**Kick-off: fan cooler for our 120 W graphics card**

The new mid-range card needs its own cooler: a heat sink with one or more built-in fans under a shroud. Our card line fits it, and PC builders and repair shops will handle it. We plan 200,000 a year. Works cost should stay under 11 dollars.

**The card (fixed)**
- The board is 1.6 mm thick, with four holes of 2.7 to 3.2 mm on a 58.4 mm square around the chip.
- The chip is up to 20 mm square and gives off 90 W. Its top is nominally 2.3 mm above the board; batches run from 2.1 to 2.6 mm.
- Two rows of memory, 1.1 mm high, lie 29 mm either side of the chip's centre along the card. They need cooling too.
- More than 40 mm from the chip's centre along the card, parts stand up to 4 mm high.
- The fan header has four poles at 2.0 mm pitch: ground, 12 V, speed signal and 25 kHz speed command. It supplies 0.5 A in all, including at start.

**Targets**
- Two-slot space: at most 34.8 mm in front of the board and 2.67 mm behind it.
- At most 245 mm long, and within the card's 111 mm height.
- At most 450 g, because heavy coolers make cards sag.
- Chip at 80 °C or less at full load in 25 °C air.
- Clamp force on the chip 100 to 200 N for every chip height.
- A 50 N push by hand on the end or middle of the shroud does no damage.
- Fans run 20,000 hours in any attitude. Most cards hang with the fans facing down.
- A jammed fan may stay powered without damage and runs again once freed.
- Fans can be changed without lifting the heat sink off the chip.

Processes and suppliers are open. Please come back with a layout and a verdict on each target.

**Design reasoning**

Heights count from the card's face with a 2.3 mm chip, unless stated.

**Design decisions**

1. **Sharing out 34.8 mm of depth.** The fin roots lie at 10.5 mm and the tips at 19.7 mm. After a 0.5 mm gap, the fan with its label takes 13.6 mm and ends at 33.8 mm. The shroud's highest point is at 34.0 mm. A bought framed fan 15 mm thick would reach 34.7 mm, and 35.0 mm with a 2.6 mm chip, before any cover went over it. So the shroud itself is the fan frame, and we make the motors.

2. **Two fans.** Two 87 mm rotors with 29 mm hubs sweep 2 × π/4 × (87² − 29²) = 10,600 mm². One fan in 111 mm of height could be about 104 mm across and sweep 7,800 mm². Three fans in 245 mm could be about 76 mm each and sweep some 11,600 mm², only a tenth more for a third motor. The cost aim settles it at two. They turn opposite ways, so their air runs the same way where they meet.

3. **Air out at the long sides.** The fins run across the card. Their 69 gaps open 69 × 1.9 × 9.2 = 1,210 mm² on each long side. Fins along the card would open only about half that at each end. Five 3 mm slots through each end of the sink send some air down to the card. Shroud walls reach to fin-tip level and shut off most of the room beyond the fins.

4. **Carrying heat to the ends.** If each outer third of the sink takes 30 W, the 2 mm web alone must carry it about 30 mm. That costs 30 × 0.03 / (200 × 0.00018) = 25 K. A 6 mm web would cut this to 8 K but add about 130 g, which breaks the 450 g limit. Two 6 mm heat pipes weigh 37 g. Pressed to 6.5 × 4 mm, they lie flush in the chip pedestal, turn at 18 mm radius and climb to the web. Their return legs then leave 4.5 mm for the card's parts.

5. **Thin fins from one piece of aluminium.** The extrusion dies we can get at this width need walls of about 1.7 mm. With the same gaps, that gives 50 fins. Skiving raises 70 fins of 0.7 mm from a plain pad on the extrusion, for about 0.11 m² of fin surface. There is no soldered fin pack to plate and join, which serves the cost aim.

6. **Springs set the chip load.** Plain screws would make the force depend on torque and chip height. Here each screw stops in a countersink in the sink, and a 16 N/mm conical spring presses on the card's back. The spring is compressed from 3.3 to 1.4 mm, so four give 4 × 16 × 1.9 = 122 N. A conical spring nests its coils, which suits the 2.67 mm behind the card.

7. **A motor the header can feed.** Each hub holds a four-pole ring magnet round a four-tooth stator. The winding is 41 ohm. At standstill two would draw 2 × 12 / 41 = 0.59 A, too much for the header, so each driver limits its winding to 0.2 A. A jammed fan's winding then makes 0.2² × 41 = 1.6 W instead of 3.5 W. The air gap narrows from 0.60 to 0.35 mm in the direction of turning, so the rotor parks off dead centre and can start. A Hall sensor 10.5 mm from the axis reads the magnet's edge and steers the current.

8. **Oiled sleeves instead of ball bearings.** Cost decides. A 2.985 mm hardened shaft runs in a 3 mm porous bronze bore. The magnet draws the rotor onto an oil washer, and a retainer stops it after 0.4 mm when the card hangs fans down. A label closes the tube underneath.

9. **Getting at the fans.** Each motor sits on three struts, with its screws driven from the front between the blades. The shroud hangs four tabs beside the sink, screwed from the card's long sides. The sink stays on the chip.

10. **A hand on the shroud.** A cross wall stiffens the bridge between the fans. Its edge lies over the gap between the two middle fins, so a thumb's push goes on to the struts and to the fence along the left skirt, which rest on the fins. A 50 N push 100 mm from the centre acts 10 mm beyond the fins. A strut's foot and the near tabs carry it, and the far tabs, 178 mm from the fins' edge, hold the shroud down with about 50 × 10 / 178 = 2.8 N.

**Making, at 200,000 a year**

- Shroud: ABS, injection moulded; 1.8 mm wall, 1° draft outside, a slide at each tab.
- Impellers: glass-filled PBT, moulded round the shaft, one mould for each hand. Blades do not overlap in plan, so two plates suffice.
- Motor bases: glass-filled PBT. Insulators: flame-retarded PA6. Both moulded.
- Laminations: 0.5 mm coated electrical steel from a compound die; turned over for the second fan.
- Rotor cups: DC01 steel, drawn and zinc plated, with a rounded bottom corner.
- Shafts: 420 stainless, turned, hardened and ground. Sleeves: pressed and sintered bronze, sized and oiled.
- Heat sink: 6063-T6, extruded, sawn, milled, skived, skimmed, drilled and tapped.
- Spring screws: cold headed, thread rolled, waist turned, hardened, nickel plated.
- Driver boards: FR4, etched and reflowed. Labels and memory pads: cut on steel-rule dies.
- Bought: heat pipes, magnets, winding and lead wire, springs, washers, retainers, plug, ties, and shroud and fan screws.

**Assembly**

1. Bed the pipes in the sink with heat-conducting epoxy and cure under a flat platen.
2. Stack laminations between insulators, wind, and solder to the board.
3. Press and stake the sleeve in the motor base, glue on the stator, tie the wires.
4. Glue cup and magnet into the hub; add oil washer and label.
5. Screw the motors to the shroud, insert the rotors, snap on the retainers, stick on the rear labels.
6. Stand the shroud on the fins, crimp on the plug, and drive the side screws.
7. Add the memory pads, 1.5 or 1.8 mm thick to suit the batch of cards, and the four spring screws with springs and washers.

**Check against the brief**

- Depth in front: **met** on nominal sizes. The shroud reaches 34.0 mm, and 34.3 mm with a 2.6 mm chip. With that chip and the rotor at the end of its play, the hub label reaches 33.8 + 0.3 + 0.4 = 34.5 mm. The 0.3 mm left must still cover the stack of tolerances, which has to be worked out. Fins 0.5 mm taller would bring it to 35.0 mm, so 5% of the fin height is given up, and about 2 °C at the chip.
- Depth behind: **met** on a stiff card with a nominal chip, 2.4 mm. With the lowest chip it is 2.6 mm, and **not shown**: the usual 10% tolerance on board thickness can add 0.16 mm, so the screws' heads must be thinner or the board's tolerance closer. **Missed** at the screws on a bare card that bows toward the cooler by an estimated 0.3 mm, as only 0.07 mm is spare with that chip and 0.27 mm with a nominal one. A steel stiffening frame, fixed to the card's back and insulated from it, must take out the bow, here and for the 4 mm parts and the clamp force; its section and its room among the springs and the card's rear parts have to be worked out.
- Outline: **met** in length, 220 mm of 245. The 106 mm width fits 111 mm only if the chip lies within 2.5 mm of the card's mid-height; the card line must confirm this.
- Card holes: **met**; the screws' 2.5 mm shoulders pass the smallest, 2.7 mm.
- Mass: 385 g without the stiffening frame; **met** if that weighs no more than 65 g.
- Room for 4 mm parts: **met** on a stiff card, 4.5 mm under the pipes' return legs, 4.3 mm with the lowest chip. **Missed** with that chip on a bare card that bows toward the cooler, as only 0.3 mm is spare. Nearer the chip, the pipes' first bends leave as little as 2.1 mm, and the brief gives no heights there; we must ask the card line whether its parts are lower.
- Chip temperature: **to be tested**; estimate 69 to 73 °C.
- Clamp force: the springs give 109 to 141 N on a stiff card 1.6 mm thick, but only 99 N with the lowest chip if the board is 0.16 mm thinner; the memory pads take a share that is still to be measured. **Missed** on a bare card that bows: an estimated 86 to 94 N with a 2.1 mm chip. The springs must also be made stiffer to make up for thin boards and for the pads' share, once measured; on 1.6 mm boards the 200 N limit leaves room for a share of up to 54 N with a 2.1 mm chip, but only 26 N if the springs' force varies by 10% either way. Pads that take more must be softer.
- Memory cooling: **not shown**; it takes pads of two thicknesses. Up to 2.4 mm chips the gap over the memory is 1.1 to 1.4 mm, which squeezes the 1.5 mm pads by 0.4 to 0.1 mm. Above that it grows to 1.6 mm, and they would miss by 0.1 mm. Coolers for those batches get 1.8 mm pads, squeezed by 0.4 to 0.2 mm, and their boxes say so. A 0.1 mm squeeze can vanish in the pads' own tolerance, commonly 10%, so the thicker ones must start at a lower chip height; the memory's heat is still to be asked for.
- Header current: **to be tested**; 0.4 A at start if the drivers, whose circuit is not drawn yet, hold their limit. The speed signal, from one fan only, and the 25 kHz command wait on the same circuit.
- Jammed fan: **to be tested**; estimate about 90 °C in the winding.
- 50 N push: **to be tested**. The shroud has sharp inside corners, and its cross wall does not rest on the fins. The corners need radii, and the stress at them must be worked out before release.
- 20,000 hours, any attitude: **to be tested**.
- Fan change: **met**, but there is little room beside the two left shroud screws, and the fans share one plug, so they are changed as a pair.
- Cost: **not costed**. Two motors, sleeve bearings and a one-piece sink serve it.

Other trade-offs: each fan opening reaches past the fins on the right, and 6 mm stays open between the fins and the wall at each end, so some air bypasses them. The shroud and impeller moulds have steep shut-offs, and lead-ins in the stator are small. The magnet's strength and the Hall sensor's threshold must be checked on first samples.

The model that follows still has the 16 N/mm springs, the 0.7 mm screw heads and the shroud's sharp inside corners, and lacks the stiffening frame and the drivers' circuit with its Hall sensors. All of these must be settled before its release. It is drawn with the 1.5 mm pads.

design.py (build123d, millimetres) builds the pieces and their assembly, and ends with product, the parts list, where each made piece names the folder of its shop programs. Its other words: bodies: what moves as one, the first standing still; joins: how the copies of a body hold; joints: a tree, each at 0 in the pose drawn; flexible: thin and springy; cables: drawn only; order: each copy with the way it comes from, and how far; show: about six seconds of the product at work; set: formed after fitting; part_of: the larger machine; yearly: how many are made in a year; spec: the ratings, loads, sizes and flows of such a product.

FILE: design.py
import math
from copy import deepcopy
from functools import cache

from build123d import *


UP = (Align.CENTER, Align.CENTER, Align.MIN)
DOWN = (Align.CENTER, Align.CENTER, Align.MAX)

# The card: PCIe CEM gives two slots 34.8 mm in front of it and 2.67 behind
CHIP_H, MEMORY_H, CARD_ROOM = 2.3, 1.1, 8.5  # chips of 2.1 to 2.6 are clamped; its parts have CARD_ROOM under the sink's web, and 4.5 under the pipes

# Chip clamp: four M2 threads on the card's 58.4 mm square, for holes of 2.7 to 3.2
MOUNT_PITCH = 58.4
MOUNT_THREAD, THREAD_PITCH, THREAD_BLANK, MOUNT_THREAD_L, RELIEF_D, RELIEF_L = 2, 0.4, 1.74, 3.2, 1.5, 1
HEAD_D, HEAD_H, HEAD_R, SOCKET_AF, SOCKET_H = 5, 0.7, 0.3, 1.3, 1
WAIST_D, WAIST_L, SHOULDER_D, SHOULDER_L = 2.1, 3.3, 2.5, 0.5
WASHER_D, WASHER_BORE, WASHER_T = 10, 2.2, 0.3
SPRING_D, SPRING_BORE, SPRING_WIRE, SPRING_FREE = 9.5, 2.6, 0.9, 3.3  # 5 N each when parked; 30 N on a 1.6 mm card, pressed to 1.4
SPRING_FITTED = WAIST_L - WASHER_T
SEAT_Z, SEAT_D, SEAT_GAP, TAP_DEPTH, DRILL_DEPTH = HEAD_H + WAIST_L + SHOULDER_L, 5, 0.5, 5, 6.5
CARD_Z = SEAT_Z - SEAT_GAP  # the card's face; the screws' heads stand 2.4 behind its back

# Heat sink: one length of an extrusion that runs along x, slotted right through at both ends
SINK_LEFT, SINK_RIGHT = -52.5, 38
FINS, FIN_PITCH, FIN_T = 70, 2.6, 0.7  # too thin for a die this wide, so they are skived up from the extrusion's back
SINK_X, SINK_L, SINK_END = (SINK_LEFT + SINK_RIGHT) / 2, SINK_RIGHT - SINK_LEFT, ((FINS - 1) * FIN_PITCH + FIN_T) / 2
SLOTS, SLOT_W, SLOT_PITCH, SLOT_ROOT = 5, 3, 14, 61.8
SLOT_XS = [SINK_X + (k - SLOTS // 2) * SLOT_PITCH for k in range(SLOTS)]
BAY_X, BAY_Y, BAY_L, NOTCH_R = 33, -49.4, 26, 3.5  # the bay in the right edge, under the near fan
FIN_TOP, WEB_T, BASE_T, SINK_R, SKIM = 23.7, 2, 4, 0.5, 0.2  # heights
CHIP_Z, WEB_Z, ROOT_Z = CARD_Z + CHIP_H, CARD_Z + CARD_ROOM, CARD_Z + CARD_ROOM + WEB_T
PEDESTAL_W, LAND_W, LIP_T, LIP_H, BOSS_W = 22, 10, 2, 3, 5  # the underside; a boss along each end takes the shroud's screws
BOSS_Y = SINK_END - BOSS_W / 2
RELIEF_X, CORNER_Y = -32.5, 80.6  # left of RELIEF_X the underside is flat for the pipes' bends, and the corners give way to plugs

# Heat pipes: side by side on the chip, then round the left edge and back across, one under each fan
NEAR_PIPE_Y, NEAR_PIPE_END = -80, SINK_RIGHT
WINDOW_L, WINDOW_W, WINDOW_XS = 7, 6, [x + SLOT_PITCH / 2 for x in SLOT_XS[2:4]]  # here the near pipe's copper shows between the fins
FAR_PIPE_Y, FAR_PIPE_END = 55, 33
PIPE_W, PIPE_T, PIPE_R, PIPE_TIP, PIPE_BEND, GROOVE_W = 6.5, 4, 2, 4, 18, 6.6
PIPE_Y, PIPE_START, PIPE_LANE, RAMP_Y, RAMP_L = 4.3, 16, -49.3, 25.5, 8

# Memory pads
PAD_W, PAD_L, PAD_T, PAD_R, PAD_SQUEEZE = LAND_W, 44, 1.5, 1, 0.2  # on the same lands, batches with chips above 2.4 get pads 1.8 thick
LAND_Z = CARD_Z + MEMORY_H + PAD_T - PAD_SQUEEZE

# Shroud
SKIRT_Z, RIDGE_Z, PANEL_Z, COLLAR_Z = FIN_TOP, 39.2, 33.2, 30.2  # heights
WALL, DRAFT, RIB_DRAFT, CROWN = 1.8, 1, 0.6, 4.5
HALF_W, FAR_END, NEAR_END, NOTCH_Y = 53, 107, -113, 98
RIGHT_SIDE = [(37, NEAR_END), (44.5, -106), (HALF_W, -99), (HALF_W, 88)]
OUTLINE = [*RIGHT_SIDE, (41, FAR_END), (-33.5, FAR_END), (-36.5, NOTCH_Y), (-46.5, NOTCH_Y), *[(-x, y) for x, y in RIGHT_SIDE[::-1]]]
FAN_Y, OPENING_D, COLLAR_T = 48.5, 90.5, 1.5
FANS = [(0, FAN_Y), (0, -FAN_Y)]
CHANNEL = [(11, -116), (14.5, -85), (19, -15), (12.5, 12), (20.5, 85), (16.5, 110)]  # edge of the knurled floor
CHANNEL_BEVEL = 41
KNURL_W, KNURL_L, KNURL_H, KNURL_LAND = 1.6, 3, 0.3, 0.2
FACETS = [  # depth, outline at the face, outline at the floor
    (2.6, [(30, 26.5), (56, -10), (56, 27), (30, 63.5)], [(30, 40), (56, 3.5), (56, 19.5), (30, 56)]),
    (3.5, [(14, -116), (58.5, -116), (40.5, -62), (20, -71)], [(26.5, -116), (48.5, -116), (33.5, -71), (32.5, -71)]),
    (2.5, [(50.5, -104), (58, -104), (58, 10), (53.5, 10), (50, -44)], [(54, -104), (58, -104), (58, 10), (57, 10), (53.5, -44)]),
]
KEEL, KEEL_W, KEEL_DROP = [(14.5, -116), (20.5, -71)], 11.5, 2.3  # beside the near panel the slope ends in a step
CORNER_PAD, CORNER_PAD_H = [(40, 110), (54, 68), (58, 68), (58, 110)], 0.7
STRIPES = [  # ribs of the shroud, each broken by a slanted gap
    [(28, 108), (32.2, 98.2), (37.3, 94.5), (33, 108)],
    [(33.4, 95.8), (47.7, 60.7), (48.5, 61), (37.8, 92.7)],
    [(30, 17), (31, 15), (35, 11.8), (32.3, 19)],
    [(31.5, 12.5), (46.7, -33), (47.5, -32.8), (35.4, 9.6)],
]
STRIPE_H, STRIPE_FLANK = 1, 25
STRUT_W, STRUT_T, LEG_T = 6.5, 2.5, 1.8  # thicknesses
EARS, EAR_CIRCLE = 3, 23.7
MOUNT_D, MOUNT_H, MOUNT_HOLE = 4.5, 3.8, 1.45  # bosses on the struts
SHROUD_SCREW_D, SHROUD_SCREW_L, SHROUD_SCREW_PITCH, SHROUD_SCREW_Z = 2.5, 6, 0.45, 12  # driven from the card's long sides
SHROUD_TAP, SHROUD_DRILL = 6, 8  # depths
TAB_T, TAB_W, TAB_H, TAB_HOLE = 1.8, 6.6, 15, 3.2  # a tab hangs at each end of the sink's two bosses
TABS = [(x, j * BOSS_Y, way) for j in (1, -1) for x, way in ((SINK_RIGHT, 1), (RELIEF_X, -1))]  # where it bears on the sink, and its outward way
BAFFLE_T, BAFFLE_X, BAFFLE_Y, FENCE_X = 1.2, SINK_RIGHT + 1, 97, -48.6
BAFFLES = [  # walls from the face down to the fins, from x, y to x, y
    (-36, BAFFLE_Y, BAFFLE_X, BAFFLE_Y), (FENCE_X, -BAFFLE_Y, BAFFLE_X, -BAFFLE_Y),  # these close the ends
    (BAFFLE_X, 78, BAFFLE_X, BAFFLE_Y), (BAFFLE_X, -18, BAFFLE_X, 18), (BAFFLE_X, -BAFFLE_Y, BAFFLE_X, -78),  # these close the side beyond the fins
    (FENCE_X, 0, BAFFLE_X, 0),
    (FENCE_X, 4 - FAN_Y, FENCE_X, FAN_Y - 6), (FENCE_X, -BAFFLE_Y, FENCE_X, -FAN_Y - 6),  # these fence the lead in along the left skirt
]
FAN_SCREW_D, FAN_SCREW_L, FAN_SCREW_PITCH = 1.8, 5, 0.8  # driven from the front, between the blades

# Impeller; the heights of all fan pieces count from the underside of the motor base
FAN_Z = SKIRT_Z + 0.5
ROTOR_D, BLADES, BLADE_T, CAMBER, SHUT_OFF = 87, 11, 1.1, 0.07, 3
HUB_D, HUB_Z, HUB_TOP, HUB_WALL, HUB_DRAFT = 29, 4, 13.5, 1.3, 0.75
HUB_BORE, HUB_BOSS_D, HUB_STEP, ROOT_R = 26.5, 5.6, 0.05, 0.4
BLADE_ROWS = [  # x, then y and z of the camber line at the trailing and at the leading side
    (9, -10.3, 6, -5.2, 12.2), (16, -13.6, 6.1, -5.3, 12.4), (23, -15.4, 6.2, -4, 12.6),
    (30, -15.4, 6.1, -1.4, 12.7), (37, -13.4, 6, 2, 12.7), (44, -9.4, 6, 9.4, 12.7),
]
TRAILING_EDGE = [(10, -9.7), (15, -12.3), (20, -14), (26, -14.6), (32, -14), (37, -12.3), (44, -8.3)]
LEADING_ROOT = [(10, -6), (17, -6.2), (21, -5.8), (24, -4.7)]
LEADING_TOOTH = (28, -2.7)
LEADING_TIP = [(35.3, -1.5), (38.5, 2), (41, 5.5), (44, 8.5)]
TIP_R, HEEL_R = 1.3, 4
RIB_FIRST, RIB_PITCH, RIB_W, RIB_H = 24.3, 2.6, 1.2, 0.45
RIB_SPANS = [(-35, -13), (-32, -10.5), (-29.5, -8), (-26.5, -6), (-23.5, -4)]  # degrees, from the trailing edge to the leading tooth
SERRATION = [(-1, -0.3), (1.3, -0.9), (1.3, -0.3), (-0.6, 0.6)]  # cut from the trailing edge between each two ribs
LABEL_D, LABEL_T = 27.5, 0.1

# Motor
CUP_D, CUP_T, CUP_H, CUP_R, CUP_HOLE = 26.4, 0.5, 7.7, 1, 7
CUP_TOP = HUB_TOP - HUB_WALL
MAGNET_D, MAGNET_BORE, MAGNET_H = 25.35, 22.6, 6
MAGNET_Z = CUP_TOP - CUP_T - CUP_R - MAGNET_H  # up to the cup's corner: it clears the Hall sensor, and pulls the rotor onto its washer
SLEEVE_D, SLEEVE_BORE, SLEEVE_L, SLEEVE_Z, SLEEVE_EDGE, SLEEVE_CONE = 6, 3, 6.5, 2.2, 0.2, 0.9
OIL_WASHER_D, OIL_WASHER_BORE, OIL_WASHER_T = 7, 3.2, 0.5
THRUST_Z = SLEEVE_Z + SLEEVE_L + OIL_WASHER_T
SHAFT_D, SHAFT_L, SHAFT_Z, SHAFT_EDGE = 2.985, 12, 0.5, 0.3
NECK_D, NECK_AT, NECK_W = 2.3, 0.8, 0.6
RETAINER_D, RETAINER_T, RETAINER_SLIT = 4.2, 0.5, 0.3
PLATE_T, RIM_T, RIM_H = 1, 1, 3
TUBE_D, TUBE_BORE, TUBE_MOUTH, TUBE_H, LEDGE_D = 7.9, 5.98, 5.2, 8.3, 9.6
EAR_D, EAR_T, EAR_HOLE, EAR_Z, ARM_T, ARM_STEP = 5, 1.2, 2, SKIRT_Z + MOUNT_H - FAN_Z, 2, 18
DUCT_START, DUCT_END, DUCT_W, DUCT_H = 11.5, 44.5, 4, 2  # the lead's way to the rim: roofed toward the blades, open toward the fins
BOARD_D, BOARD_HOLE, BOARD_T, BOARD_Z = 26, 8.2, 0.8, 2
HALL_AT = 10.5  # the sensor reaches under the magnet's edge; further in, the pole shoes shield it
POLES, POLE_AT, LAMS, LAM_T = 4, 45, 8, 0.5
STATOR_BORE, YOKE_D, TOOTH_W, LAM_CORNER = 8, 10.6, 3, 0.3
SHOE_IN, SHOE_OUT, SHOE_TAPER, SHOE_ANGLE = 9.6, 10.95, 0.25, 41  # the gap narrows the way the fan turns, so it parks past dead centre
BOBBIN_T, BOBBIN_PLAY, BOBBIN_BORE, BOBBIN_H, LINER_H, CHEEK_T, CHEEK_W = 0.6, 0.05, 8.1, 2.2, 1.95, 1, 8
LINING = BOBBIN_T + BOBBIN_PLAY
BOBBIN_W, COIL_IN, COIL_OUT = TOOTH_W + 2 * LINING, YOKE_D / 2 + LINING, SHOE_IN - LINING
COIL_T, COIL_END_D, WINDING_OHMS = 1.5, 0.4, 41  # the driver holds it to 0.2 A at the start, and to less when it is hot; 0.14 A and 1 W of heat at 2500 rpm
PEG_D, PEG_HOLE, CHEEK_AT = 1, 1.2, COIL_OUT + CHEEK_T / 2  # a peg keys the stator to the motor base and times the board's Hall sensor
STATOR_Z = BOARD_Z + BOARD_T + BOBBIN_H
STATOR_H = LAMS * LAM_T
REAR_LABEL_D = 24

# Lead, and its plug for the card's 4-pole fan header of 2.0 mm pitch
WIRE_D, WIRE_HOLE = 0.9, 0.7
TIE_W, TIE_T, TIE_HEAD, TIE_X, TIE_SQUEEZE = 2.5, 1, 4.5, -22.5, 0.1
LEAD_PADS = [(-10.5, (k - 1.5) * 1.6) for k in range(4)]  # ground, 12 V, command, speed
COIL_PADS = [(0, -7), (0, 7)]
PLUG_W, PLUG_L, PLUG_H, PLUG_PITCH, PLUG_AT = 9.8, 6.8, 4.5, 2, (-46, -86)
PLUG_POLES = (1, 2, 4, 3)  # the header's order is ground, 12 V, speed, command
WIRE_LANE, WIRE_DROP, WIRE_BEND = FENCE_X - 1.6, -94.5, 4


def slope(angle):
    return math.tan(math.radians(angle))


def polar(radius, angle):
    return radius * math.cos(math.radians(angle)), radius * math.sin(math.radians(angle))


def crown(depth=0):
    """The right half of the shroud's face, or a plane so far under it."""
    return Plane(Pos(0, 0, RIDGE_Z) * Rot(0, CROWN, 0)).offset(-depth)


def deck(depth):
    """All that lies more than depth under the faceted face."""
    with BuildPart() as part:
        with Locations((0, 0, SKIRT_Z)):
            Box(HALF_W + 2, 2 * (2 - NEAR_END), RIDGE_Z + 1 - SKIRT_Z, align=(Align.MIN, Align.CENTER, Align.MIN))
        split(bisect_by=crown(depth), keep=Keep.BOTTOM)
        for sink, rim, floor in FACETS:
            for level, outline in ((depth, rim), (depth + sink, floor)):
                with BuildSketch(crown(level)):
                    Polygon(*outline, align=None)
            loft(ruled=True, mode=Mode.SUBTRACT)
        if depth == 0:
            for x, y in KEEL:
                with BuildSketch(Plane(crown().from_local_coords((x, y, 0)), x_dir=crown().x_dir, z_dir=(0, -1, 0))):
                    Polygon((0, -0.3), (0, -WALL), (KEEL_W + 1, -2 * KEEL_DROP), (KEEL_W, -KEEL_DROP), align=None)
            loft(ruled=True)
        with BuildSketch(crown(depth)):
            Polygon(*CORNER_PAD, align=None)
        extrude(amount=CORNER_PAD_H, taper=45)
        for z in (PANEL_Z, RIDGE_Z + 1):
            wider = (z - PANEL_Z) * slope(CHANNEL_BEVEL) + depth * slope(45 - CHANNEL_BEVEL / 2)
            with BuildSketch(Plane.XY.offset(z - depth)):
                Polygon(*[(x + wider, y) for x, y in CHANNEL], (-1, CHANNEL[-1][1]), (-1, CHANNEL[0][1]), align=None)
        loft(ruled=True, mode=Mode.SUBTRACT)
        for stripe in STRIPES if depth == 0 else ():
            with BuildSketch(crown(-STRIPE_H)):
                Polygon(*stripe, align=None)
            extrude(amount=-STRIPE_H - 0.3, taper=-STRIPE_FLANK)
        mirror(about=Plane.YZ)
    return part.part


def envelope(depth):
    """The shroud's outer body, less depth all round."""
    with BuildPart() as part:
        with BuildSketch(Plane.XY.offset(SKIRT_Z)):
            Polygon(*OUTLINE, align=None)
            offset(amount=-depth, kind=Kind.INTERSECTION)
        extrude(amount=RIDGE_Z - SKIRT_Z, taper=DRAFT)
        add(deck(depth), mode=Mode.INTERSECT)
    return part.part


def openings(wall=0, bottom=SKIRT_Z):
    """The two fan openings; with a wall, the outsides of their collars."""
    with BuildPart() as part:
        with BuildSketch(Plane.XY.offset(bottom)):
            with Locations(FANS):
                Circle(OPENING_D / 2 + wall + (bottom - COLLAR_Z) * slope(DRAFT))
        extrude(amount=RIDGE_Z - bottom, taper=-DRAFT)
    return part.part


def knurl():
    """Diamonds over the three panels of the channel's floor."""
    w, l = (KNURL_W - KNURL_LAND) / 2, KNURL_L / 2 - KNURL_LAND
    diamond = Solid.make_loft([Wire.make_polygon([(w, 0), (0, l), (-w, 0), (0, -l)]), Vertex(0, 0, KNURL_H)], ruled=True)
    diamonds = []
    for row in range(int(2 * NEAR_END / KNURL_L) + 1, int(2 * FAR_END / KNURL_L)):
        y = row * KNURL_L / 2
        half = next(a + (b - a) * (y - u) / (v - u) for (a, u), (b, v) in zip(CHANNEL, CHANNEL[1:]) if u <= y <= v)
        for x in ((k + row % 2 / 2) * KNURL_W for k in range(-13, 13)):
            if abs(x) + w < half - 0.1 and math.hypot(x, abs(y) - FAN_Y) > OPENING_D / 2 + l + 0.1:
                diamonds.append(Pos(x, y, PANEL_Z) * diamond)
    return Compound(diamonds)


def at_tabs(z):
    """On each tab's outer face, with x pointing outward."""
    return [Pos(x + way * TAB_T, y, z) * Rot(0, 0, 90 - way * 90) for x, y, way in TABS]


def tab():
    """Its inner face has draft, which leads it over the sink; its outer face is upright, for the screw's head."""
    with BuildPart() as part:
        for drop in (0, TAB_H):
            with BuildSketch(Plane.XY.offset(-drop)):
                Rectangle(TAB_T - drop * slope(RIB_DRAFT), TAB_W - 2 * drop * slope(DRAFT), align=(Align.MAX, Align.CENTER))
        loft(ruled=True)
        with Locations(Plane.YZ), Locations((0, SHROUD_SCREW_Z - SKIRT_Z)):
            Hole(TAB_HOLE / 2)
    return part.part


@cache
def make_shroud():
    seats = Plane.XY.offset(SKIRT_Z)
    with BuildPart() as room:
        add(envelope(WALL))
        add(openings(COLLAR_T, COLLAR_Z), mode=Mode.SUBTRACT)
        with BuildSketch(seats):
            with Locations(FANS), PolarLocations(OPENING_D / 2, EARS):
                Rectangle(2 * LEG_T, STRUT_W)
            for x0, y0, x1, y1 in BAFFLES:
                with Locations(((x0 + x1) / 2, (y0 + y1) / 2)):
                    Rectangle(x1 - x0 + BAFFLE_T, y1 - y0 + BAFFLE_T)
            with Locations([(x + way * TAB_T / 2, y) for x, y, way in TABS]):
                Rectangle(TAB_T, TAB_W)
        extrude(amount=RIDGE_Z - SKIRT_Z, taper=-RIB_DRAFT, mode=Mode.SUBTRACT)
    with BuildPart() as part:
        add(envelope(0))
        add(room.part, mode=Mode.SUBTRACT)
        add(openings(), mode=Mode.SUBTRACT)
        with BuildSketch(seats):
            with Locations(FANS), PolarLocations((EAR_CIRCLE + OPENING_D / 2) / 2, EARS):
                Rectangle(OPENING_D / 2 - EAR_CIRCLE, STRUT_W)
            with Locations(FANS), PolarLocations(EAR_CIRCLE, EARS):
                Circle(STRUT_W / 2)
        extrude(amount=STRUT_T)
        with Locations(seats), Locations(FANS), PolarLocations(EAR_CIRCLE, EARS):
            Cylinder(MOUNT_D / 2, MOUNT_H, align=UP)
            Cylinder(MOUNT_HOLE / 2, MOUNT_H, align=UP, mode=Mode.SUBTRACT)
        with Locations(at_tabs(SKIRT_Z)):
            add(tab())
    return part.part.fuse(knurl())


def blade_sheet(under, over):
    """A cambered sheet, from under to over the blade's middle surface; with under None, the room below it down to the hub's rim."""
    with BuildPart() as part:
        for x, y0, z0, y1, z1 in BLADE_ROWS:
            dy, dz = y1 - y0, z1 - z0
            line = [(y0, z0), (y0 + dy / 2 - CAMBER * dz, z0 + dz / 2 + CAMBER * dy), (y1, z1)]
            steep = math.hypot(dy, dz) / dy
            top = [(y, z + over * steep) for y, z in line]
            with BuildSketch(Plane.YZ.offset(x)):
                with BuildLine():
                    ThreePointArc(top)
                    if under is None:
                        Polyline(top[2], (y1 + (z1 - HUB_Z + 1) * slope(SHUT_OFF), HUB_Z - 1), (y0 - (z0 - HUB_Z + 1) * slope(SHUT_OFF), HUB_Z - 1), top[0])
                    else:
                        low = [(y, z - under * steep) for y, z in line]
                        Line(top[2], low[2])
                        ThreePointArc(low[::-1])
                        Line(low[0], top[0])
                make_face()
        loft()
    return part.part

def blade():
    sheet = blade_sheet(BLADE_T / 2, BLADE_T / 2)
    with BuildPart() as part:
        add(sheet)
        for k, (start, end) in enumerate(RIB_SPANS):
            plumb = [Axis((*polar(RIB_FIRST + k * RIB_PITCH, a), 2 * HUB_TOP), (0, 0, -1)) for a in (start, (start + end) / 2, end)]
            points, normals = zip(*[sheet.find_intersection_points(line)[0] for line in plumb])
            arc = Edge.make_three_point_arc(*points)
            with BuildLine():
                path = ThreePointArc(arc @ 0 - arc % 0, arc @ 0.5, arc @ 1)
            with BuildSketch(Plane(path @ 0, x_dir=normals[0].cross(path % 0), z_dir=path % 0)):
                Polygon((-RIB_W, -RIB_H), (RIB_W, -RIB_H), (0, RIB_H), align=None)
            sweep()
        with BuildSketch() as plan:
            with BuildLine():
                trailing, root, tip = Spline(TRAILING_EDGE), Spline(LEADING_ROOT), Spline(LEADING_TIP)
                Polyline(root @ 1, LEADING_TOOTH, tip @ 0)
                Line(trailing @ 0, root @ 0)
                Line(trailing @ 1, tip @ 1)
            make_face()
            Circle(ROTOR_D / 2, mode=Mode.INTERSECT)
            fillet(plan.vertices().filter_by(lambda v: v.X > LEADING_TIP[1][0]).sort_by(Axis.Y)[0], HEEL_R)
            fillet(plan.vertices().sort_by(Axis.Y)[-1], TIP_R)
            Circle((HUB_D + HUB_BORE) / 4, mode=Mode.SUBTRACT)
            for k, (inner, outer) in enumerate(zip(RIB_SPANS, RIB_SPANS[1:])):
                with Locations(polar(RIB_FIRST + (k + 0.5) * RIB_PITCH, (inner[0] + outer[0]) / 2)):
                    Polygon(*SERRATION, align=None, mode=Mode.SUBTRACT)
        extrude(amount=HUB_TOP + 1, mode=Mode.INTERSECT)
    return part.part


def round_hub(shape):
    """A copy of the shape at each blade."""
    return Compound([deepcopy(shape).rotate(Axis.Z, 360 * k / BLADES) for k in range(BLADES)])

@cache
def make_impeller_ccw():
    """Moulded over the shaft's knurled end."""
    height, hollow, draft = HUB_TOP - HUB_Z, CUP_TOP - HUB_Z, slope(HUB_DRAFT)
    with BuildPart() as relief:  # under each blade the hub's draft runs the other way
        add(blade_sheet(None, 0))
        with Locations((0, 0, HUB_Z)):
            Cone(HUB_D / 2 - HUB_STEP - height * draft, HUB_D / 2 - HUB_STEP, height, align=UP, mode=Mode.SUBTRACT)
    with BuildPart() as hub:
        with Locations((0, 0, HUB_Z)):
            Cone(HUB_D / 2 + height * draft, HUB_D / 2, height, align=UP)
            Cone(HUB_BORE / 2 + hollow * draft, HUB_BORE / 2, hollow, align=UP, mode=Mode.SUBTRACT)
        with Locations((0, 0, THRUST_Z)):
            Cone(HUB_BOSS_D / 2, HUB_BOSS_D / 2 + (CUP_TOP - THRUST_Z) * draft, CUP_TOP - THRUST_Z, align=UP)
        levels = hub.edges().filter_by(GeomType.CIRCLE).group_by(Axis.Z)
        fillet(levels[-1] + levels[-2], ROOT_R)
        with Locations((0, 0, SHAFT_Z)):
            add(make_shaft(), mode=Mode.SUBTRACT)
        with PolarLocations(0, BLADES):
            add(relief.part, mode=Mode.SUBTRACT)
    return hub.part.fuse(round_hub(blade()))


def make_impeller_cw():
    return mirror(make_impeller_ccw(), about=Plane.XZ)


def ring(outer, bore, height):
    with BuildPart() as part:
        with BuildSketch():
            Circle(outer / 2)
            if bore:
                Circle(bore / 2, mode=Mode.SUBTRACT)
        extrude(amount=height)
    return part.part


def make_hub_label():
    return ring(LABEL_D, 0, LABEL_T)


def make_rear_label():
    return ring(REAR_LABEL_D, 0, LABEL_T)


def make_rotor_cup():
    with BuildPart() as part:
        Cylinder(CUP_D / 2, CUP_H, align=UP)
        fillet(part.edges().sort_by(Axis.Z)[0], CUP_R + CUP_T)
        offset(amount=-CUP_T, openings=part.faces().sort_by(Axis.Z)[-1])
        Hole(CUP_HOLE / 2)
    return part.part


def make_magnet():
    return ring(MAGNET_D, MAGNET_BORE, MAGNET_H)


def make_shaft():
    """Its top end is knurled where it sits in the hub; the knurl is drawn plain"""
    with BuildPart() as part:
        Cylinder(SHAFT_D / 2, SHAFT_L, align=UP)
        chamfer(part.edges().filter_by(GeomType.CIRCLE), SHAFT_EDGE)
        with Locations((0, 0, NECK_AT)):
            add(ring(SHAFT_D + 1, NECK_D, NECK_W), mode=Mode.SUBTRACT)
    return part.part


def make_retainer():
    with BuildPart() as part:
        add(ring(RETAINER_D, NECK_D, RETAINER_T))
        Box(RETAINER_D, RETAINER_SLIT, 2, align=(Align.MIN, Align.CENTER, Align.CENTER), mode=Mode.SUBTRACT)
    return part.part


def make_sleeve():
    with BuildPart() as part:
        add(ring(SLEEVE_D, SLEEVE_BORE, SLEEVE_L))
        for end, size in ((0, SLEEVE_EDGE), (-1, SLEEVE_CONE)):
            chamfer(part.faces().sort_by(Axis.Z)[end].outer_wire().edges(), size)
    return part.part


def motor_hollows():
    """The room under the motor base's ears, and the lead's duct with its gap for the tie."""
    with BuildPart() as part:
        with BuildSketch(), PolarLocations(EAR_CIRCLE, EARS):
            Circle(STRUT_W / 2 + 0.5)
        extrude(amount=EAR_Z, taper=SHUT_OFF)
        with BuildSketch():
            with Locations((-DUCT_START, 0)):
                Rectangle(DUCT_END + 1 - DUCT_START, DUCT_W, align=(Align.MAX, Align.CENTER))
            with Locations((TIE_X, 0)):
                Rectangle(TIE_W + 0.5, 2 * DUCT_W)
        extrude(amount=DUCT_H, taper=SHUT_OFF)
    return part.part


def make_motor_base():
    """The tube's rim is heat-staked onto the sleeve's cone, and holds the sleeve down on its shoulder."""
    with BuildPart() as part:
        with BuildSketch(), PolarLocations((EAR_CIRCLE + LEDGE_D) / 2, EARS):
            SlotCenterToCenter(EAR_CIRCLE - LEDGE_D, EAR_D)
        extrude(amount=EAR_Z + EAR_T, taper=DRAFT)
        with Locations((0, 0, ARM_T)):
            Cylinder(ARM_STEP, EAR_Z, align=UP, mode=Mode.SUBTRACT)
        with BuildSketch():
            Circle(HUB_D / 2)
            Rectangle(DUCT_END, DUCT_W + 2 * RIM_T, align=(Align.MAX, Align.CENTER))
        extrude(amount=RIM_H, taper=DRAFT)
        with Locations((0, 0, PLATE_T)):
            Cylinder(HUB_D / 2 - RIM_T, RIM_H, align=UP, mode=Mode.SUBTRACT)
        add(motor_hollows(), mode=Mode.SUBTRACT)
        with PolarLocations(EAR_CIRCLE, EARS):
            Hole(EAR_HOLE / 2)
        Cylinder(LEDGE_D / 2, BOARD_Z, align=UP)
        floor = part.faces().filter_by(Plane.XY).filter_by_position(Axis.Z, PLATE_T - 0.1, PLATE_T + 0.1).sort_by(SortBy.AREA)[-1]
        fillet(floor.inner_wires().edges(), ROOT_R)
        with Locations(polar(CHEEK_AT, -POLE_AT)):
            Hole(PEG_HOLE / 2)
        Cylinder(TUBE_D / 2, TUBE_H, align=UP)
        cone_z, bore = SLEEVE_Z + SLEEVE_L - SLEEVE_CONE + (SLEEVE_D - TUBE_BORE) / 2, TUBE_BORE / 2
        with BuildSketch(Plane.XZ):
            Polygon((0, 0), (TUBE_MOUTH / 2, 0), (TUBE_MOUTH / 2, SLEEVE_Z), (bore, SLEEVE_Z), (bore, cone_z),
                    (bore + cone_z - TUBE_H, TUBE_H), (0, TUBE_H), align=None)
        revolve(axis=Axis.Z, mode=Mode.SUBTRACT)
    return part.part


def stator_plan():
    with BuildSketch() as pole:
        with BuildLine():
            outer = ThreePointArc([polar(SHOE_OUT - SHOE_TAPER * k / 2, SHOE_ANGLE * (1 - k)) for k in range(3)])
            inner = CenterArc((0, 0), SHOE_IN, SHOE_ANGLE, -2 * SHOE_ANGLE)
            Line(outer @ 0, inner @ 0)
            Line(outer @ 1, inner @ 1)
        make_face()
        Rectangle(SHOE_IN + 0.5, TOOTH_W, align=(Align.MIN, Align.CENTER))
    with BuildSketch() as plan:
        Circle(YOKE_D / 2)
        with PolarLocations(0, POLES):
            add(pole.sketch)
        fillet(plan.vertices(), LAM_CORNER)
    return plan.sketch


def make_lamination():
    with BuildPart() as part:
        extrude(stator_plan(), amount=LAM_T)
        Hole(STATOR_BORE / 2)
    return part.part


def make_upper_insulator():
    """Half a bobbin: its skirt lines the slots and keys the laminations; a ring and four cheeks hold the coils' ends."""
    with BuildSketch() as walls:
        with PolarLocations(0, 2, angular_range=180):
            Rectangle(2 * SHOE_OUT, CHEEK_W)
        Circle(COIL_OUT + CHEEK_T, mode=Mode.INTERSECT)
        Circle(COIL_OUT, mode=Mode.SUBTRACT)
        Circle(COIL_IN)
    with BuildPart() as part:
        with BuildSketch() as plate:
            add(walls.sketch)
            with PolarLocations(0, 2, angular_range=180):
                Rectangle(2 * CHEEK_AT, BOBBIN_W)
        extrude(amount=BOBBIN_T)
        extrude(walls.sketch, amount=BOBBIN_H, dir=(0, 0, 1))
        with BuildSketch():
            add(plate.sketch)
            add(offset(stator_plan(), BOBBIN_PLAY, mode=Mode.PRIVATE), mode=Mode.SUBTRACT)
        extrude(amount=-LINER_H)
        Hole(BOBBIN_BORE / 2)
    return part.part


def make_lower_insulator():
    with BuildPart() as part:
        add(make_upper_insulator())
        with Locations((0, CHEEK_AT, BOBBIN_H)):
            Cylinder(PEG_D / 2, BOARD_T + BOARD_Z - 0.2, align=UP)
    return part.part


def make_winding():
    """Four coils in series, wound left and right in turn, and all the other way in the second fan; drawn solid"""
    core_h, middle = STATOR_H + 2 * BOBBIN_T, STATOR_Z + STATOR_H / 2
    with BuildPart() as coil:
        with BuildSketch(Plane.YZ):
            RectangleRounded(BOBBIN_W + 2 * COIL_T, core_h + 2 * COIL_T, COIL_T)
            Rectangle(BOBBIN_W, core_h, mode=Mode.SUBTRACT)
        extrude(amount=COIL_OUT)
        Cylinder(COIL_OUT, 2 * core_h, mode=Mode.INTERSECT)
        Cylinder(COIL_IN, 2 * core_h, mode=Mode.SUBTRACT)
    with BuildPart() as part:
        with Locations((0, 0, middle)), PolarLocations(0, POLES, POLE_AT):
            add(coil.part)
        with Locations((0, 0, middle + (core_h + COIL_T) / 2)):
            Torus(COIL_IN + COIL_END_D, COIL_END_D / 2)
        for x, y in COIL_PADS:
            with BuildLine():
                path = FilletPolyline((x, y, BOARD_Z - 0.4), (x, y, middle), (x + 0.4 * y, y, middle), radius=0.5)
            with BuildSketch(Plane(path @ 0)):
                Circle(COIL_END_D / 2)
            sweep()
    return part.part


def make_driver_board():
    with BuildPart() as part:
        add(ring(BOARD_D, BOARD_HOLE, BOARD_T))
        with Locations(LEAD_PADS + COIL_PADS):
            Hole(WIRE_HOLE / 2)
        with Locations(polar(CHEEK_AT, -POLE_AT)):
            Hole(PEG_HOLE / 2)
    return part.part


def make_cable_tie():
    """Drawn tight round the duct's roof and the wires, with its tail cut off."""
    width, height = DUCT_W + 2 * RIM_T, RIM_H - DUCT_H + WIRE_D - TIE_SQUEEZE
    with BuildPart() as part:
        with BuildSketch(Plane.YZ), Locations((0, RIM_H - height / 2)):
            RectangleRounded(width + 2 * TIE_T, height + 2 * TIE_T, TIE_T)
            Rectangle(width, height, mode=Mode.SUBTRACT)
        extrude(amount=TIE_W / 2, both=True)
        with Locations((0, (width + TIE_HEAD) / 2, RIM_H - height / 2)):
            Box(TIE_HEAD, TIE_HEAD, height + 2 * TIE_T)
    return part.part


def make_plug():
    with BuildPart() as part:
        Box(PLUG_W, PLUG_L, PLUG_H, align=UP)
        with Locations((0, 0, PLUG_H)):
            Box(2 * PLUG_PITCH, PLUG_L, 0.5, align=UP)
        with Locations(Plane.XZ.offset(PLUG_L / 2)), Locations((0, PLUG_H / 2)), GridLocations(PLUG_PITCH, 1, 4, 1):
            Box(0.8, 0.8, PLUG_L, mode=Mode.SUBTRACT)
    return part.part


def groove():
    """A pipe's groove, open downward from the origin's level."""
    with BuildSketch() as sketch:
        Rectangle(GROOVE_W, PIPE_T + 1, align=(Align.CENTER, Align.MAX))
        fillet(sketch.vertices().group_by(Axis.Y)[-1], PIPE_R)
    return sketch.sketch


def sink_section(stock=0):
    """The web in y and z; under it the chip's pedestal, two lands for the memory, the pipes' channels and two bosses. Stock is left for the skim."""
    hanging = (Align.CENTER, Align.MAX)
    with BuildSketch() as section:
        with Locations((0, ROOT_Z)):
            Rectangle(2 * SINK_END, WEB_T, align=hanging)
            Rectangle(MOUNT_PITCH, BASE_T, align=hanging)
            Rectangle(PEDESTAL_W, ROOT_Z - CHIP_Z + stock, align=hanging)
            with GridLocations(MOUNT_PITCH, 1, 2, 1):
                Rectangle(LAND_W, ROOT_Z - SEAT_Z + stock, align=hanging)
            with Locations((NEAR_PIPE_Y, 0), (FAR_PIPE_Y, 0)):
                Rectangle(GROOVE_W + 2 * LIP_T, WEB_T + LIP_H, align=hanging)
            with GridLocations(2 * BOSS_Y, 1, 2, 1):
                Rectangle(BOSS_W, WEB_T + LIP_H, align=hanging)
        fillet(section.vertices().filter_by(lambda v: CHIP_Z < v.Y < ROOT_Z), SINK_R)
        with Locations((NEAR_PIPE_Y, WEB_Z), (FAR_PIPE_Y, WEB_Z), (PIPE_Y, CHIP_Z + PIPE_T), (-PIPE_Y, CHIP_Z + PIPE_T)):
            add(groove(), mode=Mode.SUBTRACT)
    return section.sketch


@cache
def make_heat_sink():
    """Its four seats are M2 on the card's 58.4 mm square; pedestal and seats are skimmed in one set-up."""
    with BuildPart() as part:
        with BuildSketch(Plane.YZ.offset(SINK_LEFT)):
            add(sink_section())
            with Locations((0, ROOT_Z)), GridLocations(FIN_PITCH, 1, FINS, 1):
                Rectangle(FIN_T, FIN_TOP - ROOT_Z, align=(Align.CENTER, Align.MIN))
        extrude(amount=SINK_L)
        with Locations((RELIEF_X, 0, WEB_Z)):
            Box(SINK_L, 2 * SINK_END, WEB_Z, align=(Align.MAX, Align.CENTER, Align.MAX), mode=Mode.SUBTRACT)
        with BuildSketch():
            with GridLocations(1, MOUNT_PITCH, 1, 2):
                Rectangle(2 * SINK_L, LAND_W + 1)
            with GridLocations(MOUNT_PITCH, MOUNT_PITCH, 2, 2):
                Circle(SEAT_D / 2, mode=Mode.SUBTRACT)
        extrude(amount=LAND_Z, mode=Mode.SUBTRACT)
        with BuildSketch():
            with Locations([(x, SINK_END) for x in SLOT_XS]):
                SlotOverall(2 * (SINK_END - SLOT_ROOT), SLOT_W, rotation=90)
            with Locations((SINK_LEFT, SINK_END)):
                RectangleRounded(2 * (RELIEF_X - SINK_LEFT), 2 * (SINK_END - CORNER_Y), NOTCH_R)
            mirror(about=Plane.XZ)
            with Locations((SINK_RIGHT, BAY_Y)):
                RectangleRounded(2 * (SINK_RIGHT - BAY_X), BAY_L, NOTCH_R)
        extrude(amount=FIN_TOP, mode=Mode.SUBTRACT)
        with BuildSketch(), Locations([(x, NEAR_PIPE_Y) for x in WINDOW_XS]):
            RectangleRounded(WINDOW_L, WINDOW_W, SLOT_W / 2)
        extrude(amount=ROOT_Z, mode=Mode.SUBTRACT)
        with Locations(Plane.YX.offset(-SEAT_Z)), GridLocations(MOUNT_PITCH, MOUNT_PITCH, 2, 2):
            Cylinder((MOUNT_THREAD - THREAD_PITCH) / 2, DRILL_DEPTH, align=DOWN, mode=Mode.SUBTRACT)
            CounterSinkHole(MOUNT_THREAD / 2, SHOULDER_D / 2, TAP_DEPTH, 90)
        with Locations([Plane((x, y, SHROUD_SCREW_Z), z_dir=(way, 0, 0)) for x, y, way in TABS]):
            Cylinder((SHROUD_SCREW_D - SHROUD_SCREW_PITCH) / 2, SHROUD_DRILL, align=DOWN, mode=Mode.SUBTRACT)
            Cylinder(SHROUD_SCREW_D / 2, SHROUD_TAP, align=DOWN, mode=Mode.SUBTRACT)
    return part.part


def heat_pipe(y, end):
    """Pressed to a D, whose flat lies on the chip; along the left edge it climbs to the web, and its return leg lies at y. Both tips are pinched."""
    side, low, high = math.copysign(1, y), CHIP_Z + PIPE_T / 2, WEB_Z - PIPE_T / 2
    with BuildPart() as part:
        with BuildLine():
            FilletPolyline((PIPE_START, side * PIPE_Y, low), (PIPE_LANE, side * PIPE_Y, low), (PIPE_LANE, side * RAMP_Y, low),
                           (PIPE_LANE, side * (RAMP_Y + RAMP_L), high), (PIPE_LANE, y, high), (end, y, high), radius=PIPE_BEND)
        with BuildSketch(Plane.YZ.offset(PIPE_START)) as section:
            with Locations((side * PIPE_Y, low)):
                Rectangle(PIPE_W, PIPE_T)
            fillet(section.vertices().group_by(Axis.Y)[-1], PIPE_R)
            fillet(section.vertices().group_by(Axis.Y)[0], SINK_R)
        sweep()
        for tip in part.faces().filter_by(Plane.YZ).sort_by(Axis.X)[-2:]:
            with BuildSketch(Plane(tip)):
                Circle(PIPE_T / 2 - SINK_R)
            extrude(amount=PIPE_TIP, taper=10)
    return part.part


def make_near_heat_pipe():
    return heat_pipe(NEAR_PIPE_Y, NEAR_PIPE_END)


def make_far_heat_pipe():
    return heat_pipe(FAR_PIPE_Y, FAR_PIPE_END)


def make_memory_pad():
    with BuildPart() as part:
        with BuildSketch():
            RectangleRounded(PAD_L, PAD_W, PAD_R)
        extrude(amount=PAD_T)
    return part.part


def make_spring_screw():
    """Head down. Spring and washer are captive on its waist; the shoulder's cone finds the card's hole and stops in the seat's countersink."""
    start, cone = SEAT_Z + RELIEF_L, (SHOULDER_D - THREAD_BLANK) / 2
    with BuildPart() as part:
        Cylinder(HEAD_D / 2, HEAD_H, align=UP)
        fillet(part.edges().sort_by(Axis.Z)[0], HEAD_R)
        Cylinder(WAIST_D / 2, SEAT_Z, align=UP)
        with Locations((0, 0, SEAT_Z)):
            Cylinder(SHOULDER_D / 2, SHOULDER_L, align=DOWN)
            Cone(SHOULDER_D / 2, THREAD_BLANK / 2, cone, align=UP)
        Cylinder(RELIEF_D / 2, start, align=UP)
        with Locations((0, 0, start)):
            Cylinder(MOUNT_THREAD / 2, MOUNT_THREAD_L, align=UP)
        with BuildSketch():
            RegularPolygon(SOCKET_AF / 2, 6, major_radius=False)
        extrude(amount=SOCKET_H, mode=Mode.SUBTRACT)
    return part.part


def make_spring():
    """Conical, so that its coils nest; drawn as a shell"""
    with BuildPart() as part:
        Cone(SPRING_BORE / 2 + SPRING_WIRE, SPRING_D / 2, SPRING_FITTED, align=UP)
        Cone(SPRING_BORE / 2, SPRING_D / 2 - SPRING_WIRE, SPRING_FITTED, align=UP, mode=Mode.SUBTRACT)
    return part.part


def make_card_washer():
    return ring(WASHER_D, WASHER_BORE, WASHER_T)


def make_oil_washer():
    return ring(OIL_WASHER_D, OIL_WASHER_BORE, OIL_WASHER_T)


def screw(d, length, tip_d, tip_l, head_d, head_h, edge):
    """A screw with a cross recess."""
    r, head = d / 2, head_d / 2
    with BuildPart() as part:
        with BuildSketch(Plane.XZ):
            Polygon((0, -length), (tip_d / 2, -length), (r, tip_l - length), (r, 0), (head, 0), (head, head_h - edge), (head - edge, head_h), (0, head_h), align=None)
        revolve(axis=Axis.Z)
        with Locations((0, 0, head_h)), PolarLocations(0, 2, angular_range=180):
            Box(0.9 * d, 0.5, 0.6 * head_h, align=DOWN, mode=Mode.SUBTRACT)
    return part.part


def make_shroud_screw():
    return screw(SHROUD_SCREW_D, SHROUD_SCREW_L, tip_d=1.9, tip_l=0.3, head_d=5, head_h=2.1, edge=1)

def make_fan_screw():
    """Its low head clears the blades, and passes between two of them."""
    return screw(FAN_SCREW_D, FAN_SCREW_L, tip_d=1.4, tip_l=0.2, head_d=3.2, head_h=0.8, edge=0.3)


def on_fans(z):
    return [Pos(x, y, FAN_Z + z) for x, y in FANS]


def wire(fan, pole):
    """From its pad through the duct and the tie, behind the fence and down to the plug; there the far fan's wires lie on top."""
    (x, y), y0, side, tier = LEAD_PADS[pole], FANS[fan][1], (pole - 1.5) * WIRE_D, (pole + 3 * (1 - fan)) * WIRE_D
    z, high, drop, pin = FAN_Z + DUCT_H - WIRE_D / 2, FAN_Z + WIRE_D / 2 + tier, WIRE_DROP - tier / 2, PLUG_AT[0] - (PLUG_POLES[pole] - 2.5) * PLUG_PITCH
    left, near, down = (-1, 0, 0), (0, -1, 0), (0, 0, -1)
    stops = [
        ((x, y0 + y, FAN_Z + BOARD_Z), down), ((x - WIRE_D / 2, y0 + y, z), left), ((RIM_T - HUB_D / 2, y0 + side, z), left), ((-DUCT_END, y0 + side, z), left),
        ((WIRE_LANE, y0 + side - WIRE_BEND, high), near), ((WIRE_LANE, drop + WIRE_BEND, high), near), ((WIRE_LANE, drop, high - WIRE_BEND), down),
        ((pin, drop, PLUG_H / 2 + WIRE_BEND), down), ((pin, PLUG_AT[1] - PLUG_L / 2, PLUG_H / 2 + (fan - 0.5) * WIRE_D), (0, 1, 0)),
    ]
    return {"d": WIRE_D, "finish": "black plastic", "through": [["frame", at, way] for at, way in stops]}

if __name__ == "__main__":
    flip = Rot(180, 0, 0)
    mounts = GridLocations(MOUNT_PITCH, MOUNT_PITCH, 2, 2).locations
    poles, lamination = Rot(0, 0, POLE_AT), make_lamination()
    assembly = Compound(children=[
        Pos(0, 0, 0) * make_heat_sink(),  # Heat sink-1
        Pos(0, 0, 0) * make_near_heat_pipe(),  # Near heat pipe-1
        Pos(0, 0, 0) * make_far_heat_pipe(),  # Far heat pipe-1
        *[at * make_spring_screw() for at in mounts],  # Spring screw
        *[at * Pos(0, 0, HEAD_H) * make_spring() for at in mounts],  # Spring
        *[at * Pos(0, 0, HEAD_H + SPRING_FITTED) * make_card_washer() for at in mounts],  # Card washer
        *[Pos(0, side * MOUNT_PITCH / 2, LAND_Z - PAD_T) * make_memory_pad() for side in (1, -1)],  # Memory pad
        Pos(0, 0, 0) * make_shroud(),  # Shroud-1
        *[at * Rot(0, 90, 0) * make_shroud_screw() for at in at_tabs(SHROUD_SCREW_Z)],  # Shroud screw
        *[at * ear * make_fan_screw() for at in on_fans(EAR_Z + EAR_T) for ear in PolarLocations(EAR_CIRCLE, EARS).locations],  # Fan screw
        *[at * make_motor_base() for at in on_fans(0)],  # Motor base
        *[at * make_rear_label() for at in on_fans(-LABEL_T)],  # Rear label
        *[at * make_sleeve() for at in on_fans(SLEEVE_Z)],  # Sleeve
        *[at * make_driver_board() for at in on_fans(BOARD_Z)],  # Driver board
        *[at * poles * flip * make_lower_insulator() for at in on_fans(STATOR_Z)],  # Lower insulator
        *[at * poles * make_upper_insulator() for at in on_fans(STATOR_Z + STATOR_H)],  # Upper insulator
        *[on_fans(STATOR_Z + k * LAM_T)[0] * poles * lamination for k in range(LAMS)],  # Lamination
        *[on_fans(STATOR_Z + (k + 1) * LAM_T)[1] * poles * flip * lamination for k in range(LAMS)],  # Lamination
        *[at * make_winding() for at in on_fans(0)],  # Winding
        *[at * Pos(TIE_X, 0) * make_cable_tie() for at in on_fans(0)],  # Cable tie
        on_fans(0)[0] * make_impeller_ccw(),  # Impeller CCW-1
        on_fans(0)[1] * make_impeller_cw(),  # Impeller CW-1
        *[at * make_hub_label() for at in on_fans(HUB_TOP)],  # Hub label
        *[at * flip * make_rotor_cup() for at in on_fans(CUP_TOP)],  # Rotor cup
        *[at * make_magnet() for at in on_fans(MAGNET_Z)],  # Magnet
        *[at * make_shaft() for at in on_fans(SHAFT_Z)],  # Shaft
        *[at * make_oil_washer() for at in on_fans(THRUST_Z - OIL_WASHER_T)],  # Oil washer
        *[at * make_retainer() for at in on_fans(SHAFT_Z + NECK_AT)],  # Retainer
        Pos(*PLUG_AT) * make_plug(),  # Plug-1
    ])


def copies(name, count, first=1):
    return [f"{name}-{k}" for k in range(first, first + count)]


def rotor(n):
    """The oil washer lies loose between hub and sleeve, and is counted with the rotor"""
    return [IMPELLERS[n - 1], *[f"{name}-{n}" for name in ("Hub label", "Rotor cup", "Magnet", "Shaft", "Oil washer", "Retainer")]]


def fan_joins(n):
    base, lams = f"Motor base-{n}", copies("Lamination", LAMS, LAMS * (n - 1) + 1)
    impeller, label, cup, magnet, shaft, _, retainer = rotor(n)
    return [
        [f"Sleeve-{n}", base, "press"], [base, f"Sleeve-{n}", "stake"], [f"Cable tie-{n}", base, "tie"], [f"Rear label-{n}", base, "glue"],
        *[[lam, base, "glue"] for lam in lams[:-2]],  # one bead of glue in the wound pack's bore
        *[[f"Winding-{n}", f"{end} insulator-{n}", "tie"] for end in ("Lower", "Upper")],
        [f"Winding-{n}", f"Driver board-{n}", "solder"],
        [label, impeller, "glue"], [cup, impeller, "glue"], [magnet, cup, "glue"], [impeller, shaft, "overmould"], [retainer, shaft, "snap"],
    ]


def put(names, way, travel=20):
    return {"put": [names] if isinstance(names, str) else names, "from": [0, 0, way], "travel": travel}


def fan_steps(n):
    impeller, label, cup, magnet, shaft, oil_washer, retainer = rotor(n)
    return [
        {"group": f"stator {n}", "steps": [
            {"put": [f"Lower insulator-{n}"]}, *[put(lam, 1) for lam in copies("Lamination", LAMS, LAMS * (n - 1) + 1)], put(f"Upper insulator-{n}", 1),
            {"put": [f"Winding-{n}"], "in_place": "wound"}, put(f"Driver board-{n}", -1)]},
        {"group": f"rotor {n}", "steps": [{"put": [shaft]}, put(impeller, 1), put(cup, -1), put(magnet, -1), put(oil_washer, -1), put(label, 1)]},
        {"group": f"motor {n}", "steps": [
            {"put": [f"Motor base-{n}"]}, put(f"Sleeve-{n}", 1), put(f"@stator {n}", 1), {"put": [f"Cable tie-{n}"], "in_place": "tied"}]},
    ]


IMPELLERS = ["Impeller CCW-1", "Impeller CW-1"]
PIPES = ["Near heat pipe-1", "Far heat pipe-1"]
SINK_THREADS = [
    *[{"male": False, "d": MOUNT_THREAD, "pitch": THREAD_PITCH, "from": [x, y, SEAT_Z], "to": [x, y, SEAT_Z + TAP_DEPTH]}
      for x in (-MOUNT_PITCH / 2, MOUNT_PITCH / 2) for y in (-MOUNT_PITCH / 2, MOUNT_PITCH / 2)],
    *[{"male": False, "d": SHROUD_SCREW_D, "pitch": SHROUD_SCREW_PITCH, "from": [x, y, SHROUD_SCREW_Z], "to": [x - way * SHROUD_TAP, y, SHROUD_SCREW_Z]}
      for x, y, way in TABS],
]
PIPE_METAL = {"material": "copper", "finish": "copper"}
BOBBIN_PLASTIC = {"material": "PA6 V0", "finish": "#1c1c1e plastic"}
FAN_PLASTIC = {"material": "PBT-GF30 V0", "finish": "#1c1c1e plastic"}

product = {
    "name": "Dual-fan graphics card cooler",
    "yearly": 200000,
    "part_of": "graphics card",
    "pieces": {
        "Shroud": {"folder": "shroud", "material": "ABS", "finish": "#2c2e30 plastic"},
        "Impeller CCW": {"folder": "impeller_ccw", **FAN_PLASTIC},
        "Impeller CW": {"folder": "impeller_cw", **FAN_PLASTIC},
        "Motor base": {"folder": "motor_base", **FAN_PLASTIC, "set": True},
        "Lower insulator": {"folder": "lower_insulator", **BOBBIN_PLASTIC},
        "Upper insulator": {"folder": "upper_insulator", **BOBBIN_PLASTIC},
        "Hub label": {"folder": "hub_label", "material": "PET", "finish": "#2c2e30 plastic"},
        "Rear label": {"folder": "rear_label", "material": "PET", "finish": "white plastic"},
        "Rotor cup": {"folder": "rotor_cup", "material": "steel DC01", "finish": "zinc steel"},
        "Lamination": {"folder": "lamination", "material": "electrical steel M400-50A", "finish": "steel"},  # the strip comes with its insulating coat
        "Shaft": {"folder": "shaft", "material": "stainless steel 420", "finish": "stainless steel"},
        "Sleeve": {"folder": "sleeve", "material": "sintered bronze", "finish": "bronze"},
        "Driver board": {"folder": "driver_board", "material": "FR4", "finish": "green"},
        "Heat sink": {"folder": "heat_sink", "material": "aluminium 6063-T6", "finish": "aluminium", "threads": SINK_THREADS},
        "Memory pad": {"folder": "memory_pad", "material": "silicone", "finish": "grey rubber"},
        "Spring screw": {"folder": "spring_screw", "material": "bolt steel 23MnB4", "finish": "nickel",
                         "threads": [{"male": True, "d": MOUNT_THREAD, "pitch": THREAD_PITCH, "from": [0, 0, SEAT_Z + RELIEF_L], "to": [0, 0, SEAT_Z + RELIEF_L + MOUNT_THREAD_L]}]},
        "Spring": {"bought": f"conical compression spring, wire {SPRING_WIRE}, 2.75 turns (1.75 active), bore {SPRING_BORE}, base {SPRING_D}, free length {SPRING_FREE}, "
                             "constant rate 16 N/mm, music wire, preset",
                   "material": "spring steel", "finish": "steel", "grams": 0.3},
        "Near heat pipe": {"bought": "heat pipe 6 x 220, sintered wick, bent and flattened to 4", **PIPE_METAL, "grams": 20},
        "Far heat pipe": {"bought": "heat pipe 6 x 190, sintered wick, bent and flattened to 4", **PIPE_METAL, "grams": 17},
        # the magnet is rubber-bonded strip, cut to length, curled into the cup and magnetised there; drawn as a ring
        "Magnet": {"bought": f"ring magnet {MAGNET_D} x {MAGNET_BORE} x {MAGNET_H}, bonded ferrite, 4 poles", "material": "ferrite", "finish": "dark grey", "grams": 2},
        "Winding": {"bought": f"enamelled copper wire 0.11 mm, 4 x 240 turns, {WINDING_OHMS} ohm, 12 V", "material": "copper", "finish": "copper", "grams": 1.9},
        "Retainer": {"bought": "split retaining washer 2.3 x 4.2 x 0.5", "material": "acetal (POM)", "finish": "white plastic", "flexible": True},
        "Plug": {"bought": "crimp plug, 4 poles, 2.0 mm pitch, 2 A", "material": "PA6", "finish": "white plastic", "grams": 0.4},
        "Cable tie": {"bought": "cable tie 2.5 x 100", "material": "PA6", "finish": "black plastic"},
        "Card washer": {"bought": f"nylon retaining washer {WASHER_BORE} x {WASHER_D} x {WASHER_T}", "material": "PA6", "finish": "white plastic", "flexible": True},
        "Oil washer": {"bought": "NYLON M3"},
        "Shroud screw": {"bought": "ISO7045 M2.5x6", "finish": "blackened steel"},
        "Fan screw": {"bought": f"thread-forming screw for plastics {FAN_SCREW_D} x {FAN_SCREW_L}, wafer head", "material": "steel", "finish": "blackened steel",
                      "threads": [{"male": True, "d": FAN_SCREW_D, "pitch": -FAN_SCREW_PITCH, "from": [0, 0, 0], "to": [0, 0, -FAN_SCREW_L]}]},
    },
    "bodies": {"frame": ["Heat sink-1"], "rotor 1": rotor(1), "rotor 2": rotor(2)},
    "joins": [
        *[[pipe, "Heat sink-1", "glue"] for pipe in PIPES],  # heat-conducting epoxy, good for 150 C; a flat platen holds the pipes flush with the pedestal while it cures
        *[[pad, "Heat sink-1", "glue"] for pad in copies("Memory pad", 2)],
        *fan_joins(1), *fan_joins(2),
    ],
    "joints": [
        {"name": f"fan {n}", "type": "hinge", "on": "frame", "moves": f"rotor {n}", "at": [*FANS[n - 1], FAN_Z], "axis": [0, 0, way]}
        for n, way in ((1, 1), (2, -1))
    ],
    "cables": [wire(fan, pole) for fan in (0, 1) for pole in range(4) if (fan, pole) != (1, 3)],  # only one fan reports its speed
    "order": [
        {"put": ["Heat sink-1"]}, put(PIPES, -1),
        *fan_steps(1), *fan_steps(2),
        {"group": "top", "steps": [
            {"put": ["Shroud-1"]}, put("@motor 1", 1), put("@motor 2", 1), put(copies("Fan screw", 6), 1),
            put("@rotor 1", 1), put("@rotor 2", 1), put(copies("Retainer", 2), -1), put(copies("Rear label", 2), -1)]},
        put("@top", 1, 30), put("Plug-1", -1),  # the wires come in with their boards and are crimped here
        *[{"put": [f"Shroud screw-{n}"], "from": [way, 0, 0], "travel": 30} for n, (_, _, way) in enumerate(TABS, 1)],
        put(copies("Memory pad", 2), -1),
        *[{"group": f"clamp {n}", "steps": [{"put": [f"Spring screw-{n}"]}, put(f"Spring-{n}", 1), put(f"Card washer-{n}", 1)]} for n in range(1, 5)],
        *[put(f"@clamp {n}", -1) for n in range(1, 5)],
    ],
    "show": [{"move": {"fan 1": 360, "fan 2": 360}, "seconds": 2}, {"move": {"fan 1": 2160, "fan 2": 2160}, "seconds": 4, "steady": True}],
    "spec": {"volts": 12, "watts": 4, "size": [2 * HALF_W, FAR_END - NEAR_END, 38], "grams": 385, "mates": [["Heat sink-1", f"holes {MOUNT_PITCH}"]],
             "loads": [{"on": "Shroud-1", "newtons": 50, "way": [0, 0, -1], "at": [0, y, PANEL_Z]} for y in (-100, 0)]},  # a hand on its end, a thumb on its bridge
}
